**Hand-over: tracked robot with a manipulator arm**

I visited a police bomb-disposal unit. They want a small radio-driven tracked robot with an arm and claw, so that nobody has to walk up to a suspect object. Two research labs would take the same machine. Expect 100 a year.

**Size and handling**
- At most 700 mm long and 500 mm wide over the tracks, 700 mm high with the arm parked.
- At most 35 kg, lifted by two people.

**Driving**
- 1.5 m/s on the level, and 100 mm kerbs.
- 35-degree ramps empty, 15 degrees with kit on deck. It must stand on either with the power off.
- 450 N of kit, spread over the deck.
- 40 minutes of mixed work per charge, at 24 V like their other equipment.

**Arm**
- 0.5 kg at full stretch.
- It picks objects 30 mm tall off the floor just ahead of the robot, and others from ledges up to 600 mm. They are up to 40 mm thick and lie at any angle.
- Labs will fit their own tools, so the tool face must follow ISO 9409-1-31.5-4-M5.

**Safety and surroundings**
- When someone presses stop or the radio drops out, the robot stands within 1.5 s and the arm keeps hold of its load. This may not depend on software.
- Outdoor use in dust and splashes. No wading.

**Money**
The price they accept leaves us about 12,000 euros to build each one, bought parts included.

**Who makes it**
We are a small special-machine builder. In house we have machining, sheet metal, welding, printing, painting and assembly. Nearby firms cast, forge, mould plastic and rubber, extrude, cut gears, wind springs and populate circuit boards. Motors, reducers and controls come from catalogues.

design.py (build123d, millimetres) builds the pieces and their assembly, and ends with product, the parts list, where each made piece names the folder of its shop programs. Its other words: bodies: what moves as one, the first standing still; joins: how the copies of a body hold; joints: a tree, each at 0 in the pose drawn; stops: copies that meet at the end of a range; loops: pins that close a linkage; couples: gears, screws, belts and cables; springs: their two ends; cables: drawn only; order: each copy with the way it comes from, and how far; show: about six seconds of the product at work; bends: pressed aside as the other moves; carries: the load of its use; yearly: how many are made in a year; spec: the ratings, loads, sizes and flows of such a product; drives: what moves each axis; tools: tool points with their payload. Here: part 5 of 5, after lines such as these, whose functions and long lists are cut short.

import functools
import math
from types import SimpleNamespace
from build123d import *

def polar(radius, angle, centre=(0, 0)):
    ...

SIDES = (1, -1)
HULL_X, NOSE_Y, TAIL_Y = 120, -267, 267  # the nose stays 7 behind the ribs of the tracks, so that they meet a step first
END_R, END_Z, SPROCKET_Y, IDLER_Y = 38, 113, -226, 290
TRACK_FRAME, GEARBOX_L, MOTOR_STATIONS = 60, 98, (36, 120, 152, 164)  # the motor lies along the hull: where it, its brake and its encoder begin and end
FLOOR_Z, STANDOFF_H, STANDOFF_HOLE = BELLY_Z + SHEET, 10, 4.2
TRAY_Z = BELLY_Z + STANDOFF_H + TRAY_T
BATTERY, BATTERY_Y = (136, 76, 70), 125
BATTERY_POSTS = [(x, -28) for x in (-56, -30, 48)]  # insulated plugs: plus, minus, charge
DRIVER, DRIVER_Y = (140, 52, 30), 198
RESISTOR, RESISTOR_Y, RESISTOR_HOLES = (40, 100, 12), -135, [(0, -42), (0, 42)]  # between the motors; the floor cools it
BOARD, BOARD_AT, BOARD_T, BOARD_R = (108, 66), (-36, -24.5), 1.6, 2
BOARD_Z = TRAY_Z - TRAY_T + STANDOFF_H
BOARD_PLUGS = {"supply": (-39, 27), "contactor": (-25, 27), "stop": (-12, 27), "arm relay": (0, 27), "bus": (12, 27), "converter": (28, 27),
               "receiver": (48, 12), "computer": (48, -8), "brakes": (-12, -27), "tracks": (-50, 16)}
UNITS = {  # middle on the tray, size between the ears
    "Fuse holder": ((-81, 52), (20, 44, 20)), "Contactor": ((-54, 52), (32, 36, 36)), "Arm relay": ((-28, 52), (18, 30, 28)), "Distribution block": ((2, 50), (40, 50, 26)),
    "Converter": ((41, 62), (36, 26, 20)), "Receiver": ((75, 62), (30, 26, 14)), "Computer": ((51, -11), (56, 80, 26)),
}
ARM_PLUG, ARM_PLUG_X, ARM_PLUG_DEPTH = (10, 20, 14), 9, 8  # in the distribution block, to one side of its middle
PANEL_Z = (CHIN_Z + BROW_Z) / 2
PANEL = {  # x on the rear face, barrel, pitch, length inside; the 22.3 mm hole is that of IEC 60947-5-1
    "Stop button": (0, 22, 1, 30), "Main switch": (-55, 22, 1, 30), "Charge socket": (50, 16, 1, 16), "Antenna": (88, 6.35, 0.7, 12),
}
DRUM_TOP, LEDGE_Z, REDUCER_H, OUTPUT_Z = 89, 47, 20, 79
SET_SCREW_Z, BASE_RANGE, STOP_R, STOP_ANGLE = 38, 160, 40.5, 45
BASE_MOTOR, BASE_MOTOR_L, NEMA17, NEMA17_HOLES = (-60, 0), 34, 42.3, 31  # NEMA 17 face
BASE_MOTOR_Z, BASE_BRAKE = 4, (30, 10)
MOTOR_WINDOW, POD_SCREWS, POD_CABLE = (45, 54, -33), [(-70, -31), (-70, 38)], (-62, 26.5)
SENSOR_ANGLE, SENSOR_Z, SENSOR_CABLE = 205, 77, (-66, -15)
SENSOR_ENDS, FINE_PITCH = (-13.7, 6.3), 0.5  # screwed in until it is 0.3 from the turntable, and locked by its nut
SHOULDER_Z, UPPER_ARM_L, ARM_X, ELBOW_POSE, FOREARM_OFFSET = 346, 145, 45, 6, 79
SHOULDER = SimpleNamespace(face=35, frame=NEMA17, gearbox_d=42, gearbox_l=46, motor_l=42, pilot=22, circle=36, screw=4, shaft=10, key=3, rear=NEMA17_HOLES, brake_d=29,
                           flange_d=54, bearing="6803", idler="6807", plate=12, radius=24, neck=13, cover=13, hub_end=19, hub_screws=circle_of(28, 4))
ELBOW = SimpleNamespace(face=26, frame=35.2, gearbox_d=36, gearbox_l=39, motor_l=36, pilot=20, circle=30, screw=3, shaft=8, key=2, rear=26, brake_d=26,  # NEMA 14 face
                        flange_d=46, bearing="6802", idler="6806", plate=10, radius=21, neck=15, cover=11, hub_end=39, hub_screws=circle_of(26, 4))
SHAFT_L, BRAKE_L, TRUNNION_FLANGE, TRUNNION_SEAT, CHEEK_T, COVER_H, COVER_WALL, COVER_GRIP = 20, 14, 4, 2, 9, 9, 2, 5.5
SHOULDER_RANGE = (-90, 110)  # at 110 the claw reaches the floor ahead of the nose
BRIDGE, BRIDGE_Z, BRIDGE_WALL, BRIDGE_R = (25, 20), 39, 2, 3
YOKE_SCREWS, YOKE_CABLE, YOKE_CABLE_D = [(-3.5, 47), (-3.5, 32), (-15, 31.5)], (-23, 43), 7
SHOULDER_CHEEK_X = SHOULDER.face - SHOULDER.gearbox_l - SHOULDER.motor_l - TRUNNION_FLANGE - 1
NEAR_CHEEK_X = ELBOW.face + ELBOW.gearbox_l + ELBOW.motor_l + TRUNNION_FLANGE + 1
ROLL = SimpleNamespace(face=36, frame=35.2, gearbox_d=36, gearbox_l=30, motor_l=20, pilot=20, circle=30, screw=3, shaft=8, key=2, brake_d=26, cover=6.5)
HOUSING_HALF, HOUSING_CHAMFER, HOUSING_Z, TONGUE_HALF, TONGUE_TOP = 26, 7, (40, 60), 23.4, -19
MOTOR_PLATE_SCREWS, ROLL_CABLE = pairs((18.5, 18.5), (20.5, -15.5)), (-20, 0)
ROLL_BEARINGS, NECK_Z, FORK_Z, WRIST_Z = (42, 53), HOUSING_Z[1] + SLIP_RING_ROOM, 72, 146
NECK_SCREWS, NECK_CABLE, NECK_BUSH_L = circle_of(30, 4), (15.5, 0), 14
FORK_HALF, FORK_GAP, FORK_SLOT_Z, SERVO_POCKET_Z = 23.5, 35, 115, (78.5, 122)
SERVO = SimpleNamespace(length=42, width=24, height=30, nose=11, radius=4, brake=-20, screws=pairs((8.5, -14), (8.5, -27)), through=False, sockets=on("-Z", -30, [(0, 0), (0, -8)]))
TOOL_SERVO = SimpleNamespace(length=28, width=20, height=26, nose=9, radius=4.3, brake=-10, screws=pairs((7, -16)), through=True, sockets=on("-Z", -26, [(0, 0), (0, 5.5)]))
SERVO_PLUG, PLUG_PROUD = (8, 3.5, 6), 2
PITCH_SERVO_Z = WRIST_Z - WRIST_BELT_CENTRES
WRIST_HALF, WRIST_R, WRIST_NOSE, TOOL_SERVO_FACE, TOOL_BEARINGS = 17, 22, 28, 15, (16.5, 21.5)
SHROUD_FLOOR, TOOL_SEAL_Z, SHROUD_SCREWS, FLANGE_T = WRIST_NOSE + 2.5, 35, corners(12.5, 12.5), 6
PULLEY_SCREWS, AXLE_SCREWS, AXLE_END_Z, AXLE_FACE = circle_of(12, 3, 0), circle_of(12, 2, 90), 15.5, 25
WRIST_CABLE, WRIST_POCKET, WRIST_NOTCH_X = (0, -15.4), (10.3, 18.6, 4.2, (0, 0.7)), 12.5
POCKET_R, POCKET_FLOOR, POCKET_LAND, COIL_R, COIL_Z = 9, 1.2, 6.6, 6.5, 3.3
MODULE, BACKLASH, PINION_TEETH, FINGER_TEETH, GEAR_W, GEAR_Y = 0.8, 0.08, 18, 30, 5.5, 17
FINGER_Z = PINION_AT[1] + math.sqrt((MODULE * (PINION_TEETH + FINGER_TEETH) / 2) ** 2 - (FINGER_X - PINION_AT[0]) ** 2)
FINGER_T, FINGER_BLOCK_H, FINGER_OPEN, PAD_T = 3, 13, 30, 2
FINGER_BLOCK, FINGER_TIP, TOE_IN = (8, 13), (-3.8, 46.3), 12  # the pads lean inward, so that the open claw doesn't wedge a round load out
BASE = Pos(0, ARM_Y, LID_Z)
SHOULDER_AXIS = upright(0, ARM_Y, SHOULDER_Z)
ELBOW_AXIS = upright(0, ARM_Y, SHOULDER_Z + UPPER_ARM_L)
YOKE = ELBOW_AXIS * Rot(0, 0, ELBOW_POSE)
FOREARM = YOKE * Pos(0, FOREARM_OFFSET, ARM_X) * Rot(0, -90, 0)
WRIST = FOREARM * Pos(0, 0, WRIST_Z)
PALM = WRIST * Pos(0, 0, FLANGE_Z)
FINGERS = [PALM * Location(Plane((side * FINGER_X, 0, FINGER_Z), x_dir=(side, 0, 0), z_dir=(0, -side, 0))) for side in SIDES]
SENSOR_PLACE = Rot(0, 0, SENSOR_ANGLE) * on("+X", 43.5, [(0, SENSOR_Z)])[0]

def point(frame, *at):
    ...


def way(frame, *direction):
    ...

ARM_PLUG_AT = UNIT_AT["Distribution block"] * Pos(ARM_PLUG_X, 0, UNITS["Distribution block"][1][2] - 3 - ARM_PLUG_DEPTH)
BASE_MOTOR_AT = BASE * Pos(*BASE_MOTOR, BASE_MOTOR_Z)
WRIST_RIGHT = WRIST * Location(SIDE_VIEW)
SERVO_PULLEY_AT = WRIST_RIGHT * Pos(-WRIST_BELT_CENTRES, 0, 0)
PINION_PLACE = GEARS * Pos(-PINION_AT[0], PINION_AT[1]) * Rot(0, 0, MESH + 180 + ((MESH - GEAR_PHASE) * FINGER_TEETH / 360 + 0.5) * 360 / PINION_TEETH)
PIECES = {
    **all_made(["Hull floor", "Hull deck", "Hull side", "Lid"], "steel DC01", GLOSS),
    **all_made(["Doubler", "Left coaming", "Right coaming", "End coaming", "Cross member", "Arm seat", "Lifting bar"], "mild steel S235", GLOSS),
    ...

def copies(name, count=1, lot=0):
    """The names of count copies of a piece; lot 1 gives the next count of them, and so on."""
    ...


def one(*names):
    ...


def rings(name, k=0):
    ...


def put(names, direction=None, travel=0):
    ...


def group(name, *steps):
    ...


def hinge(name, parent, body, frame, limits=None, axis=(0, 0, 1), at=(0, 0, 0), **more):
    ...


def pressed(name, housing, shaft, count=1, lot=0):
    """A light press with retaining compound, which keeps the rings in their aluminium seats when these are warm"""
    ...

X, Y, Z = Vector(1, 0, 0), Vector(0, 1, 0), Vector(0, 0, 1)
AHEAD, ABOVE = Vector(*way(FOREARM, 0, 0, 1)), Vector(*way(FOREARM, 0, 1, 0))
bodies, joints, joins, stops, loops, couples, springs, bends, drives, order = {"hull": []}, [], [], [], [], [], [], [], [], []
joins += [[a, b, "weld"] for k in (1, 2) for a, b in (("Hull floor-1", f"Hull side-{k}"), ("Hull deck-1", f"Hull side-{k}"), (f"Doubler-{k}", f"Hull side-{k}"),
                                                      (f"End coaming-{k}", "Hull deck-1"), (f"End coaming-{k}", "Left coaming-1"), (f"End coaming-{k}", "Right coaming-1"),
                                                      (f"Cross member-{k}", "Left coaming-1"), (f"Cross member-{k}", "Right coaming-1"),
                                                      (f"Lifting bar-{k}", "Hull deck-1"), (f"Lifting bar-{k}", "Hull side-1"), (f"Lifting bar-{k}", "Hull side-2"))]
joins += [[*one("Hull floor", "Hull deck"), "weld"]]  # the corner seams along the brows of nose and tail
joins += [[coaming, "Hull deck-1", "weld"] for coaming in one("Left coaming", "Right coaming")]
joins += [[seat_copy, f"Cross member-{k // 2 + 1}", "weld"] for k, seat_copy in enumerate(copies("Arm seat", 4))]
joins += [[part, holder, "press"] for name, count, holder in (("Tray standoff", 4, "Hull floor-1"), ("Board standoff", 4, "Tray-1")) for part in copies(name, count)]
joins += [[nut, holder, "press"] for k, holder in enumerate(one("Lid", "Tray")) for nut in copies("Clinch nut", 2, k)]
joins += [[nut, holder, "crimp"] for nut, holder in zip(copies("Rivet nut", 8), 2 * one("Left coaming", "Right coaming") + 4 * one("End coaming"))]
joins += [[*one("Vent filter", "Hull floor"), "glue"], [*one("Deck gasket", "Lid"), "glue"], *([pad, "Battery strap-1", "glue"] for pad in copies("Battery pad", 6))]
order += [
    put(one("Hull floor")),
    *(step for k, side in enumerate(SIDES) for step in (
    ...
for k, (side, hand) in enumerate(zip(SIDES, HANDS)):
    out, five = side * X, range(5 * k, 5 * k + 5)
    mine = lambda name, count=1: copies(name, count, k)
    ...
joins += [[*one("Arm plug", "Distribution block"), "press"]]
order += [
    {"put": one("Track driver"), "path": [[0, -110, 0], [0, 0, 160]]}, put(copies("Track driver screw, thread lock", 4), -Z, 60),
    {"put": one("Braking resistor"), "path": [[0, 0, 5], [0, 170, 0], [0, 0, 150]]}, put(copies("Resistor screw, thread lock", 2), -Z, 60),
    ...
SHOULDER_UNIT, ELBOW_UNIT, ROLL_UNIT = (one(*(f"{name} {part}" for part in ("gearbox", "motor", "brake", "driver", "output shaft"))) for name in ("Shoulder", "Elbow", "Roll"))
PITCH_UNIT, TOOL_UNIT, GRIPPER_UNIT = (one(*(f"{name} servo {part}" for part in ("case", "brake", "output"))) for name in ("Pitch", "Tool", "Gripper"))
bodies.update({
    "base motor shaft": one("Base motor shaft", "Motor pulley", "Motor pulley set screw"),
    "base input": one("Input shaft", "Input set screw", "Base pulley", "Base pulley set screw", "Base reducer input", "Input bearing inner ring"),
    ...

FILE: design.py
joints += [
    hinge("base", "hull", "turret", BASE, (-BASE_RANGE, BASE_RANGE), at=(0, 0, OUTPUT_Z)),
    hinge("base input", "hull", "base input", BASE), hinge("base motor", "hull", "base motor shaft", BASE_MOTOR_AT),
    hinge("shoulder", "turret", "upper arm", SHOULDER_AXIS, SHOULDER_RANGE),
    hinge("elbow", "upper arm", "elbow yoke", ELBOW_AXIS, (-60, 120), (0, 0, -1), (0, 0, ARM_X)),
    hinge("forearm roll", "elbow yoke", "forearm", FOREARM, (-150, 150), at=(0, 0, HOUSING_Z[1])),
    hinge("wrist pitch", "forearm", "wrist", WRIST_RIGHT, (-100, 100)), hinge("servo pulley", "forearm", "servo pulley", SERVO_PULLEY_AT, at=(0, 0, AXLE_FACE)),
    hinge("tool roll", "wrist", "hand", PALM, (-180, 180)),
    hinge("gripper", "hand", "left finger", FINGERS[0], (-1, FINGER_OPEN), (0, 0, -1)), hinge("right finger", "hand", "right finger", FINGERS[1], (-1, FINGER_OPEN), (0, 0, -1)),
    hinge("pinion", "hand", "pinion", PINION_PLACE),
]
couples += [
    {"follows": "base input", "drive": "base", "ratio": 81, "between": one("Base reducer input", "Base reducer output"), "unit": True},  # the circular spline is the output
    {"follows": "base motor", "drive": "base input", "between": one("Motor pulley", "Base pulley"), "belt": "Base belt-1"},
    {"follows": "servo pulley", "drive": "wrist pitch", "between": one("Servo pulley", "Wrist pulley"), "belt": "Wrist belt-1"},
    {"follows": "right finger", "drive": "gripper", "ratio": 1, "between": copies("Finger gear", 2)[::-1]},
    {"follows": "pinion", "drive": "gripper", "ratio": -FINGER_TEETH / PINION_TEETH, "between": one("Pinion", "Finger gear")},
]
drives += [
    {"joint": "base", "by": one("Base motor", "Base motor shaft"), "rated": 7.8, "peak": 18, "speed": 60, "brake": True},
    {"joint": "shoulder", "by": one("Shoulder motor", "Shoulder output shaft"), "rated": 15, "peak": 24, "speed": 45, "brake": True},
    {"joint": "elbow", "by": one("Elbow motor", "Elbow output shaft"), "rated": 6.5, "peak": 10, "speed": 60, "brake": True},
    {"joint": "forearm roll", "by": one("Roll motor", "Roll output shaft"), "rated": 2, "peak": 2.8, "speed": 90, "brake": True},
    {"joint": "wrist pitch", "by": one("Pitch servo case", "Pitch servo output"), "rated": 2.2, "peak": 3.5, "speed": 90, "brake": True},
    {"joint": "tool roll", "by": one("Tool servo case", "Tool servo output"), "rated": 0.6, "peak": 1.4, "speed": 120, "brake": True},
    {"joint": "gripper", "by": one("Gripper servo case", "Gripper servo output"), "rated": 2.4, "peak": 4, "speed": 30, "brake": True},
]
joins += [*pressed("Input bearing", "Arm plate-1", "Input shaft-1"), *pressed("Shoulder bearing", "Shoulder bracket-1", "Shoulder hub-1"),
          *pressed("Shoulder cheek bearing", "Shoulder cheek-1", "Shoulder trunnion-1"), *pressed("Elbow bearing", "Elbow bracket-1", "Elbow hub-1"),
          *pressed("Elbow cheek bearing", "Near cheek-1", "Elbow trunnion-1"), *pressed("Roll bearing", "Roll housing-1", "Roll shaft-1", 2),
          *pressed("Wrist bearing", "Forearm-1", "Wrist pulley-1"), *pressed("Wrist bearing", "Forearm-1", "Wrist axle-1", lot=1), *pressed("Tool bearing", "Wrist-1", "Tool flange-1", 2),
          *pressed("Pulley bearing", "Pulley carrier-1", "Servo pulley-1"), *pressed("Pinion bearing", "Gripper deck-1", "Pinion-1"),
          ["Base stop pin-1", "Base drum-1", "press"], ["Cable sleeve-1", "Turntable-1", "glue"], [*one("Arm gasket", "Arm plate"), "glue"],
          [*one("Turntable grommet", "Turntable"), "press"], [*one("Pod grommet", "Pod cover"), "press"],
          *([pin, "Elbow bridge-1", "press"] for pin in copies("Elbow dowel", 2)), *([pin, "Gripper adapter-1", "press"] for pin in one("Flange pin") + copies("Gripper dowel", 2)),
          *([f"Servo plug-{k + 1}", f"{name} servo case-1", "press"] for k, name in enumerate(("Pitch", "Pitch", "Tool", "Tool", "Gripper"))),
          # the cable bushes are split and spring into their holes, after the cable has passed
          *([*one(f"{name} cable bush", wall), "press"] for name, wall in (
              ("Cheek", "Shoulder cheek"), ("Yoke", "Elbow bridge"), ("Roof", "Elbow bridge"), ("Neck", "Roll shaft"), ("Wrist", "Wrist axle"), ("Flange", "Tool flange"))),
          ["Cheek cable bush-2", "Near cheek-1", "press"],
          *([*one(a, b), "press"] for a, b in (("Roll slip ring stator", "Roll housing"), ("Roll slip ring rotor", "Roll shaft"), ("Tool slip ring stator", "Tool shroud"),
                                              ("Tool slip ring rotor", "Tool flange"), ("Roll shroud", "Roll housing"))),
          *([seal, shroud, "press"] for seal, shroud in zip(copies("Slip ring seal", 2), one("Roll shroud", "Tool shroud"))),
          ["Roll circlip-1", "Roll shaft-1", "snap"], ["Roll housing circlip-1", "Roll housing-1", "snap"], *([pin, "Gripper body-1", "press"] for pin in copies("Finger pin", 2)),
          *([f"Finger pad-{k}", f"Middle finger block-{k}", "glue"] for k in (1, 2))]


def finger_steps(k):
    """A finger is stacked on its pin from the inside out."""
    down = ABOVE * -SIDES[k]
    plates, blocks, screws = copies("Finger plate", 4, k), copies("Outer finger block", 2, k), copies("Finger screw", 4, k)
    return [put(plates[1:3], AHEAD, 60), put(copies("Middle finger block", 1, k), AHEAD, 30), put(blocks, AHEAD, 30)], \
           [put(plates[:1], -down, 20), put(plates[3:], down, 20), put(screws[:2], -down, 35), put(screws[2:], down, 35)]


order += [
    group("reducer", put(one("Base reducer case", "Base reducer input", "Base reducer output")), put(one("Input shaft"), -Z, 25), put(one("Input set screw"), X, 40)),
    group("turntable", put(one("Turntable")), put(one("Cable sleeve"), Z, 140), put(one("Turntable grommet"), Z, 25)),
    group("pod", put(one("Pod cover")), put(one("Pod grommet"), Z, 10)),
    group("shoulder drive", put(SHOULDER_UNIT), put(one("Shoulder trunnion"), -X, 30), put(copies("Shoulder trunnion screw", 4), -X, 30)),
    group("elbow drive", put(ELBOW_UNIT), put(one("Elbow trunnion"), X, 30), put(copies("Elbow trunnion screw", 4), X, 30)),
    group("shoulder cheek", put(one("Shoulder cheek")), put(rings("Shoulder cheek bearing"), -X, 15), put(["Cheek cable bush-1"], -X, 15)),
    group("near cheek", put(one("Near cheek")), put(rings("Elbow cheek bearing"), X, 15), put(["Cheek cable bush-2"], X, 15)),
    group("wrist", put(one("Wrist")), put(rings("Tool bearing"), AHEAD, 20), put(rings("Tool bearing", 1), AHEAD, 20), put(one("Tool shroud"), AHEAD, 15), put(copies("Tool shroud screw", 4), AHEAD, 25),
          put(one("Tool slip ring stator", "Tool slip ring rotor"), AHEAD, 20), put(["Slip ring seal-2"], AHEAD, 15),
          put(one("Tool flange"), AHEAD, 30),  # against a tube that backs the inner rings through the empty servo pocket
          put(TOOL_UNIT, -AHEAD, 50), put(copies("Tool servo screw", 2), -AHEAD, 45), put(copies("Servo plug", 2, 1), -AHEAD, 25),
          put(one("Tool flange screw"), AHEAD, 30), put(one("Flange cable bush"), AHEAD, 10)),
    group("pulley carrier", put(one("Pulley carrier")), put(rings("Pulley bearing"), -X, 15), put(one("Servo pulley"), -X, 25)),
    # stubs and hubs get their bearings on the bench; each then goes into its seat under a slotted drift that bears on the outer ring
    group("wrist pulley", put(one("Wrist pulley")), put(rings("Wrist bearing"), X, 15)),
    group("wrist axle", put(one("Wrist axle")), put(rings("Wrist bearing", 1), -X, 15)),
    group("shoulder hub", put(one("Shoulder hub")), put(rings("Shoulder bearing"), -X, 15)),
    group("elbow hub", put(one("Elbow hub")), put(rings("Elbow bearing"), X, 15)),
    group("fork", put(one("Forearm")), put(one("Roll shaft"), -AHEAD, 10), put(copies("Forearm screw", 4), -AHEAD, 45),
          put(PITCH_UNIT, X, 55), put(["@pulley carrier"], -X, 15), put(copies("Pitch servo screw", 4), -X, 30),
          put(["@wrist"], AHEAD, 55), put(["@wrist pulley"], -X, 25), put(["@wrist axle"], X, 15),
          put(copies("Wrist axle screw", 3), -X, 30), put(copies("Wrist axle screw", 5)[3:], X, 25), put(one("Wrist cable bush"), X, 20),
          put(one("Servo pulley screw"), -X, 25),
          {"put": one("Wrist belt"), "in_place": "wound"},  # endless, laid on while the servo is loose in its slots
          put(one("Belt cover"), -X, 20), put(copies("Forearm cover screw", 4), -X, 25),
          put(one("Neck cable bush"), -AHEAD, 16)),  # round the slip ring's lead, once its plug has passed, with the fork held just ahead of its housing
    group("roll shroud", put(one("Roll shroud")), put(["Slip ring seal-1"], -AHEAD, 15)),
    group("roll drive", put(ROLL_UNIT), put(one("Motor plate"), AHEAD, 30), put(copies("Roll gearbox screw", 4), AHEAD, 30)),
    group("forearm", put(one("Roll housing")), put(rings("Roll bearing"), AHEAD, 30), put(one("Roll housing circlip"), AHEAD, 25),
          put(one("Roll spacer"), AHEAD, 25), put(rings("Roll bearing", 1), AHEAD, 20),
          put(one("Roll slip ring stator", "Roll slip ring rotor"), AHEAD, 15), put(["@roll shroud"], AHEAD, 15), put(["@fork"], AHEAD, 35), put(one("Roll circlip"), -AHEAD, 55),
          # the slip ring's lead is plugged before the cover shuts
          put(copies("Servo plug", 2), X, 20), put(one("Forearm cover"), X, 15), put(copies("Forearm cover screw", 4, 1), X, 20),
          put(["@roll drive"], -AHEAD, 70), put(copies("Motor plate screw", 4), -AHEAD, 85), put(one("Hood"), -AHEAD, 85),
          put(copies("Hood screw", 2), X, 20), put(copies("Hood screw", 2, 1), -X, 20), put(one("Elbow bridge"), -ABOVE, 20), put(copies("Roll housing screw", 4), -ABOVE, 40),
          put(one("Yoke cable bush"), X, 15), put(one("Roof cable bush"), -ABOVE, 40)),
    group("gripper drive", put(one("Gripper deck")), put(rings("Pinion bearing"), ABOVE, 15), put(one("Pinion"), ABOVE, 20),
          put(GRIPPER_UNIT, -ABOVE, 15), put(one("Pinion screw"), ABOVE, 15), put(copies("Gripper servo screw", 4), ABOVE, 15)),
    group("gripper", put(one("Gripper body")), put(["@gripper drive"], ABOVE, 50),
          *finger_steps(0)[0], *finger_steps(1)[0], put(copies("Finger pin", 2), ABOVE, 55), put(["Finger gear-1"], ABOVE, 20), put(["Finger gear-2"], ABOVE, 20),
          put(one("Gear cover"), ABOVE, 20), put(copies("Gripper deck screw", 4), ABOVE, 25), *finger_steps(0)[1], *finger_steps(1)[1],
          put(copies("Finger gear screw", 2), ABOVE, 15), put(copies("Finger pad", 2), AHEAD, 25),
          put(["Servo plug-5"], -AHEAD, 15)),  # on its slack lead, with the gripper held 40 ahead of the adapter
    group("adapter", put(one("Gripper adapter")), put(one("Flange pin"), -AHEAD, 15), put(copies("Gripper dowel", 2), AHEAD, 15)),
    group("arm",
          put(one("Arm plate")), put(rings("Input bearing"), Z, 20), put(one("Base motor", "Base motor shaft", "Base brake", "Base driver"), Z, 35), put(copies("Base motor screw", 4), -Z, 35),
          put(one("Base drum"), Z, 60), put(copies("Drum screw", 5), -Z, 40), put(one("Base stop pin"), Z, 15), put(["@reducer"], Z, 115), put(copies("Reducer screw", 6), Z, 55),
          put(one("Base pulley", "Motor pulley"), -Z, 25), put(one("Base pulley set screw"), X, 90), put(one("Motor pulley set screw"), X, 20),
          {"put": one("Base belt"), "in_place": "wound"},  # endless, laid on while the motor is loose in its slots
          put(["@turntable"], Z, 120), put(copies("Turntable screw", 6), Z, 40),
          *(put([part], way(BASE * SENSOR_PLACE, 0, 0, 1), 30) for part in one("Home sensor", "Sensor nut")), put(["@pod"], -X, 65), put(copies("Pod screw", 2), Z, 110),
          put(one("Shoulder bracket"), Z, 15), put(copies("Shoulder bracket screw", 4), Z, 70), put(["@shoulder drive"], -X, 105), put(copies("Shoulder gearbox screw", 4), X, 25),
          put(["@shoulder hub"], X, 25), put(one("Upper arm"), X, 75), put(copies("Shoulder hub screw", 4), X, 25),
          put(one("Shoulder cap"), X, 20), put(one("Shoulder cap screw"), X, 30), put(one("Shoulder bridge"), -X, 100), put(["@shoulder cheek"], -X, 25),
          put(copies("Bridge tie screw", 2), -X, 110), put(one("Shoulder cover"), -X, 20), put(copies("Shoulder cover screw", 3), -X, 25),
          put(one("Elbow bracket"), Z, 15), put(copies("Elbow bracket screw", 4), Z, 55), put(["@elbow drive"], X, 70), put(copies("Elbow gearbox screw", 4), -X, 30),
          put(["@elbow hub"], -X, 25), put(one("Elbow shaft washer"), -X, 35), put(one("Elbow shaft screw"), -X, 45),
          put(one("Far cheek"), -X, 15), put(copies("Elbow hub screw", 4), -X, 25), put(["@forearm"], ABOVE, 45), put(copies("Elbow dowel", 2), -X, 25), put(copies("Elbow cheek screw", 3), -X, 25),
          put(["@near cheek"], X, 25), put(copies("Elbow cheek screw", 3, 1), X, 25), put(one("Far cover"), -X, 15), put(one("Near cover"), X, 15),
          put(copies("Elbow cover screw", 2), -X, 25), put(copies("Elbow cover screw", 5)[2:], X, 25),
          put(["@adapter"], AHEAD, 15), put(copies("Gripper screw", 4), AHEAD, 20), put(["@gripper"], AHEAD, 15), put(copies("Gripper body screw", 4), AHEAD, 35),
          put(one("Arm gasket"), -Z, 30)),
    put(["@arm"], Z, 60), put(copies("Arm bolt", 4), Z, 30),
    # the arm's plug, battery, fuses and board are reached under the deck plate, with the arm and the lid in place
    put(one("Arm plug"), Z, 120), group("strap", put(one("Battery strap")), put(copies("Battery pad", 6), -Z, 80)),
    put(one("Battery"), Z, 140), put(["@strap"], Z, 140), put(copies("Strap screw", 2), Z, 140),
    put(copies("Deck shim", 10), Z, 10), put(one("Deck plate"), Z, 30), put(copies("Deck plate screw, thread lock", 2) + copies("Lid screw", 8), Z, 40),
]


def lead(d, colour, *runs):
    """A cable along corner points; a run is a body, a frame and points in it. Each corner is rounded to three diameters."""
    marks = [(body, Vector(*point(frame, *at))) for body, frame, *points in runs for at in points]
    ways = [(b - a).normalized() for (_, a), (_, b) in zip(marks, marks[1:])]
    through = [(*marks[0], ways[0])]
    for (body, at), before, after in zip(marks[1:], ways, ways[1:]):
        back = 3.05 * d * math.tan(math.radians(before.get_angle(after)) / 2)
        through += [(body, at - before * back, before), (body, at + after * back, after)] if back > 0.01 else [(body, at, after)]
    return {"d": d, "finish": f"{colour} rubber", "through": [[body, list(at), list(heading)] for body, at, heading in [*through, (*marks[-1], ways[-1])]]}


def terminal(name, end, across=0):
    """On the front (-1) or rear (1) terminal strip of a unit on the tray."""
    (x, y), (_, length, height) = UNITS[name]
    return (x + across, y + end * (length - 12) / 2, TRAY_Z + height)


def plug(name, across=0):
    return (BOARD_AT[0] + BOARD_PLUGS[name][0] + across, BOARD_AT[1] + BOARD_PLUGS[name][1], BOARD_Z + BOARD_T)


def driver_terminal(x):
    return (x, DRIVER_Y + 6 - DRIVER[1] / 2, FLOOR_Z + DRIVER[2])


def over(start, end, z):
    """Up from one terminal, across at a height, and down to another."""
    return "hull", Pos(), start, (*start[:2], z), (*end[:2], z), end


def round_battery(start, x, z, leave, end):
    """Along the hull's side, so that the battery lifts out; leave: the y at which the lead turns to its terminal."""
    return "hull", Pos(), *start, (x, leave, z), (*end[:2], z), end


def from_panel(name, across, x, z, leave, end):
    start = PANEL[name][0] + across
    return round_battery([(start, TAIL_Y - PANEL[name][3], PANEL_Z), (start, 222, PANEL_Z), (start, 200 - across / 2, z), (x, 182, z)], x, z, leave, end)


def from_driver(across, x, z):
    start = driver_terminal(across)
    return [start, (*start[:2], z), (x, start[1], z)]


def motor_socket(section):
    return SPROCKET_Y + MOTOR_STATIONS[section + 1] - 7


def to_motor(side, across, x, z, section):
    y = motor_socket(section)
    return "hull", Pos(), *from_driver(side * across, side * x, z), (side * x, y, z), (side * (HULL_X - GEARBOX_L + TRACK_FRAME), y, z)


def spiral(start, step, radii, level):
    """The corners of a flat coil round a joint's axis."""
    return [(*polar(radius, start + k * step), level) for k, radius in enumerate(radii)]


PLUS, MINUS, CHARGE = ((x, BATTERY_Y + y, TRAY_Z + BATTERY[2] + 4) for x, y in BATTERY_POSTS)
BLOCK = "Distribution block"
ARM_LEADS = [point(ARM_PLUG_AT, 0, y, ARM_PLUG[2]) for y in (-5, 5)]
BASE_PLUG_Z = BASE_MOTOR_Z + BASE_MOTOR_L + BASE_BRAKE[1] + 4.5
SHOULDER_PLUG_X, ELBOW_PLUG_X = SHOULDER.face - SHOULDER.gearbox_l - 7, ELBOW.face + ELBOW.gearbox_l + 7
SHOULDER_LOOP_X, ELBOW_LOOP_X = SHOULDER_CHEEK_X - CHEEK_T - SHOULDER.cover + 4.5, NEAR_CHEEK_X + CHEEK_T + ELBOW.cover - 4.5
SHOULDER_COIL = spiral(-130, -45, [15 + 0.8 * k for k in range(10)], SHOULDER_LOOP_X)
ELBOW_COIL = spiral(-50, 45, [13.2 + 0.75 * k for k in range(11)], ELBOW_LOOP_X)
COIL_ENTRY = math.degrees(math.asin(COIL_R / WRIST_CABLE[1]))
GRIPPER_COIL = [*spiral(COIL_ENTRY + 22.5, 45, [COIL_R / math.cos(math.radians(22.5))] * 6, COIL_Z), (*polar(COIL_R, COIL_ENTRY + 270), COIL_Z)]
SOCKET_Z = ROLL.face - ROLL.gearbox_l - 11
SERVO_BACK, TOOL_SERVO_BACK = SERVO.height - FORK_GAP / 2 + PLUG_PROUD, TOOL_SERVO_FACE - TOOL_SERVO.height - PLUG_PROUD

# Rails, all
#   24 V, 40 A: battery, fuse, main switch, contactor, distribution block, track driver; 6 mm2 leads.
#   24 V, 3 A three times: from the contactor through the arm relay and three fused ways of the block, for the base motor, for shoulder and elbow, and for
#   the roll motor and the three servos, which draw 2 A in all with their brakes.
#   24 V, 5 A: from the main switch, ahead of the contactor, through the block's fourth fuse to the control board, and on to the coils, the track brakes and the converter.
#   29.4 V, 5 A: charge socket to the battery's own charge port, which its protection board switches.
#   5 V, 5 A: converter to computer. 5 V, 0.5 A: the board's own regulator, for its logic and the receiver.
# Drives and inputs
#   Track motors (15 A rated, 30 A peak each) and their encoders: track driver; 3 x 2.5 mm2 and an encoder cable each. It limits what it draws from the battery
#   to 35 A, which leaves both motors their peak up to half speed, and slows the robot at 0.2 g at most. What the battery can't take back goes through its chopper
#   into the braking resistor. Its quick-stop input has a lead of its own from the board.
#   Track brakes (0.46 A each): the board, a lead each. They close without supply, and 12.5 N m a sprocket give 625 N: more than the motors' peak, and 2.4 times
#   the pull of the laden robot on 20 degrees. They hold; the motors do the slowing, which would tip the robot only on a descent of 27 degrees. It goes down more
#   than 20 degrees backward. Only if the ramp fails do the brakes stop a moving robot; they can then tip it where the tracks grip above 0.73.
#   Base motor, its brake and encoder (1.5 A): driver on the motor, own four-core lead from the arm's plug; the home sensor plugs into that driver.
#   Shoulder and elbow motors with their brakes and encoders: drivers in the units, on a cable of 6 x 0.25 mm2 in FEP (their rail and the wrist's, the returns, RS-485)
#   from the arm's plug up the base's sleeve. From the elbow on it is 4 x 0.25 mm2 (the wrist's rail, RS-485) to the roll motor and through its slip ring to
#   the pitch servo, and then two twisted pairs of 0.14 mm2 in PTFE to the tool servo and through the second slip ring to the gripper's servo.
#   Roll motor and servos each hold their own driver, encoder and brake.
#   Shoulder and elbow are each crossed by a flat coil of 1.2 turns, which lies free under the cheek's cover and opens and closes like a clock spring:
#   its mean radius stays between 13 and 22. The cable is tied at the driver's plug and at the cheek's bush.
# The stop, which needs neither firmware nor bus
#   The stop button feeds the coils of the arm relay and of the board's run relay. When it opens, all seven drives of the arm lose their supply at once, and their
#   spring brakes hold arm and load. The run relay takes the 24 V off the track driver's quick-stop input, and the driver ramps down, 0.75 s from its limit of 1.5 m/s, with the
#   battery still on. A timer chip without firmware holds the board's second relay for 0.8 s, within 5%; this then opens the contactor and, by a contact of their own, the track brakes.
#   The operator's stop is on the transmitter: two switches in series under the same coils open when it is pressed or the signal is lost for 0.3 s, and the second
#   also when the firmware stops beating. The run relay precharges the drives before the contactor closes. The board reads back the chain, the run relay, the brakes' supply
#   and the rails behind contactor and arm relay; it tries each switch alone at every start, and starts only on a fresh command and with all of them seen open.
#   No two sockets of the board take the same plug.
# The ties, and the plugs of the leads in the hull, are left out
cables = [
    lead(5, "red", over(PLUS, terminal("Fuse holder", 1), 172)),
    lead(5, "red", from_panel("Main switch", -6, -100, 142, 70, terminal("Fuse holder", -1))),
    lead(5, "red", from_panel("Main switch", 0, -100, 149, 90, terminal("Contactor", 1))),
    lead(4, "red", from_panel("Main switch", 6, -100, 156, 82, terminal(BLOCK, 1, -8))),
    lead(3, "yellow", from_panel("Stop button", 0, -100, 163, 30, plug("stop"))),
    lead(5, "red", over(terminal("Contactor", -1, 4), terminal(BLOCK, -1, -1), 136)),
    lead(3, "red", over(terminal("Contactor", -1, 12), terminal("Arm relay", -1, 5), 127)),
    lead(3, "red", over(terminal("Arm relay", 1, -4), terminal(BLOCK, 1, -15), 119)),
    lead(5, "black", over(MINUS, terminal(BLOCK, 1, 4), 172)),
    lead(5, "red", round_battery(from_driver(-8, 100, 156), 100, 156, 60, terminal(BLOCK, -1, 6))),
    lead(5, "black", round_battery(from_driver(8, 100, 149), 100, 149, 72, terminal(BLOCK, 1, 13))),
    lead(3, "grey", round_battery(from_driver(20, 100, 143), 100, 143, 50, terminal(BLOCK, -1, 14))),
    lead(2.5, "yellow", round_battery(from_driver(-44, -100, 131), -100, 131, 20, plug("tracks"))),
    lead(5, "white", ("hull", Pos(), *((10, y, FLOOR_Z + 4) for y in (RESISTOR_Y + RESISTOR[1] / 2, DRIVER_Y - DRIVER[1] / 2)))),
    *(lead(d, colour, to_motor(side, across, x, z, section)) for side in SIDES for section, d, colour, across, x, z in ((0, 8, "black", 56, 107, 124.5), (2, 4, "grey", 34, 100, 136))),
    *(lead(3, "yellow", over(plug("brakes", side * 2.5), (side * (HULL_X - GEARBOX_L + TRACK_FRAME / 2), motor_socket(1), END_Z + TRACK_FRAME / 2), 153)) for side in SIDES),
    lead(4, "black", from_panel("Charge socket", 0, 100, 168, CHARGE[1], CHARGE)),
    lead(2.5, "black", from_panel("Antenna", 0, 110, 140, 75, terminal("Receiver", 1, 6))),
    lead(2, "red", over(terminal(BLOCK, -1, -7), plug("supply", -2), 126)),
    lead(2, "black", over(terminal(BLOCK, -1, -11), plug("supply", 2), 123)),
    lead(3, "grey", over(plug("contactor"), terminal("Contactor", -1, -10), 131)),
    lead(3, "grey", over(plug("arm relay"), terminal("Arm relay", -1, -4), 119)),
    lead(3, "grey", over(plug("bus"), terminal(BLOCK, -1, -16), 118)),
    lead(3, "grey", over(plug("converter"), terminal("Converter", -1, 7), 116)),
    lead(3, "grey", over(terminal("Converter", -1, 13), terminal("Computer", 1, 3), 120)),
    lead(2.5, "grey", over(terminal("Receiver", -1), plug("receiver"), 126)),
    lead(2.5, "grey", over(terminal("Computer", -1, -15), plug("computer"), 117)),
    lead(3, "black", over(ARM_LEADS[1], point(BASE, *POD_CABLE, 0), 176)[:-1], ("hull", BASE, (*POD_CABLE, BASE_PLUG_Z), (POD_CABLE[0], 17, BASE_PLUG_Z))),
    lead(3, "black", ("hull", BASE, (*SENSOR_CABLE, BASE_PLUG_Z + 2), (*SENSOR_CABLE, 66), (*polar(66, SENSOR_ANGLE), SENSOR_Z), point(SENSOR_PLACE, 0, 0, SENSOR_ENDS[1]))),
    lead(3.5, "black", over(ARM_LEADS[0], point(BASE, 0, 0, 0), 164)[:-1], ("turret", SHOULDER_AXIS, (0, -24.5, 0), (0, -24.5, SHOULDER_PLUG_X))),
    lead(3.5, "black", ("turret", SHOULDER_AXIS, (-3, *SHOULDER_COIL[0][1:]), *SHOULDER_COIL[:5]),
         ("upper arm", SHOULDER_AXIS, *SHOULDER_COIL[5:], (-20.5, 13, SHOULDER_LOOP_X), (0, 21, SHOULDER_LOOP_X), (0, BRIDGE_Z, SHOULDER_LOOP_X), (0, BRIDGE_Z, ARM_X + 4)),
         ("upper arm", ELBOW_AXIS, (0, -20.7, ARM_X + 10), (0, -20.7, ELBOW_PLUG_X))),
    lead(3, "black", ("upper arm", ELBOW_AXIS, (3, *ELBOW_COIL[0][1:]), *ELBOW_COIL[:5]), ("elbow yoke", ELBOW_AXIS, *ELBOW_COIL[5:]),
         ("elbow yoke", YOKE, (*YOKE_CABLE, ELBOW_LOOP_X), (*YOKE_CABLE, ARM_X + 21)),
         ("elbow yoke", FOREARM, (21, -2, -YOKE_CABLE[0]), (21, -2, SOCKET_Z))),
    lead(3, "black", ("elbow yoke", FOREARM, (*ROLL_CABLE, SOCKET_Z), (*ROLL_CABLE, HOUSING_Z[1]))),
    lead(3, "black", ("forearm", FOREARM, (*NECK_CABLE, NECK_Z), (*NECK_CABLE, 79.5), (24, 0, 87.5), (24, 0, PITCH_SERVO_Z - 8), (SERVO_BACK, 0, PITCH_SERVO_Z - 8))),
]
for aside, colour in ((0.85, "red"), (-0.85, "grey")):
    way_out, behind = (aside, WRIST_CABLE[1]), TOOL_SERVO_BACK - 4.7
    cables += [lead(1.5, colour, ("forearm", FOREARM, (SERVO_BACK, aside, PITCH_SERVO_Z), (27.8, aside, PITCH_SERVO_Z), (27.8, aside, WRIST_Z)),
                    ("wrist", WRIST, (WRIST_NOTCH_X, aside, 0), (WRIST_NOTCH_X, aside, behind), (0, aside, behind), (0, aside, TOOL_SERVO_BACK))),
               lead(1.5, colour, ("wrist", WRIST, (aside, -5.5, TOOL_SERVO_BACK), (aside, -5.5, behind), (*way_out, behind), (*way_out, SHROUD_FLOOR)))]
cables.append(lead(2, "black", ("hand", PALM, (*WRIST_CABLE, -FLANGE_T), (*WRIST_CABLE, COIL_Z), *GRIPPER_COIL)))

product = {
    "name": "Tracked robot with manipulator arm",
    "yearly": 100,
    "pieces": PIECES, "bodies": bodies, "joins": joins, "joints": joints, "stops": stops, "loops": loops, "couples": couples, "springs": springs, "bends": bends,
    "drives": drives, "cables": cables, "order": order,
    "tools": [{"on": "Finger pad-1", "at": point(PALM, 1, 0, FINGER_Z + FINGER_TIP[1]), "payload_kg": 0.5}],
    "carries": [{"on": ["Deck plate-1"], "newtons": 450}],
    "spec": {"use": "vehicle", "grams": 28500, "volts": 24, "watts": 360, "run_hours": 0.67, "mates": [["Tool flange-1", "PCD 31.5"]]},
    "show": [
        {"move": {"left track": 540, "right track": 540}, "seconds": 1},
        {"move": {"shoulder": 80, "elbow": 30, "wrist pitch": -20, "gripper": FINGER_OPEN}, "seconds": 1},
        {"move": {"shoulder": SHOULDER_RANGE[1], "elbow": 15, "wrist pitch": 11}, "seconds": 0.8},
        {"move": {"gripper": 4}, "seconds": 0.5},
        {"move": {"shoulder": 60, "elbow": 30, "wrist pitch": 0}, "seconds": 0.8},
        {"move": {"shoulder": 10, "elbow": 35, "wrist pitch": 15, "base": 100, "forearm roll": 90}, "seconds": 1.2},
        {"move": {"shoulder": 45, "elbow": 15, "wrist pitch": -45, "forearm roll": 0, "tool roll": -90, "left track": 800, "right track": 280}, "seconds": 1.3},
        {"move": {"gripper": FINGER_OPEN}, "seconds": 0.5},
    ],
}
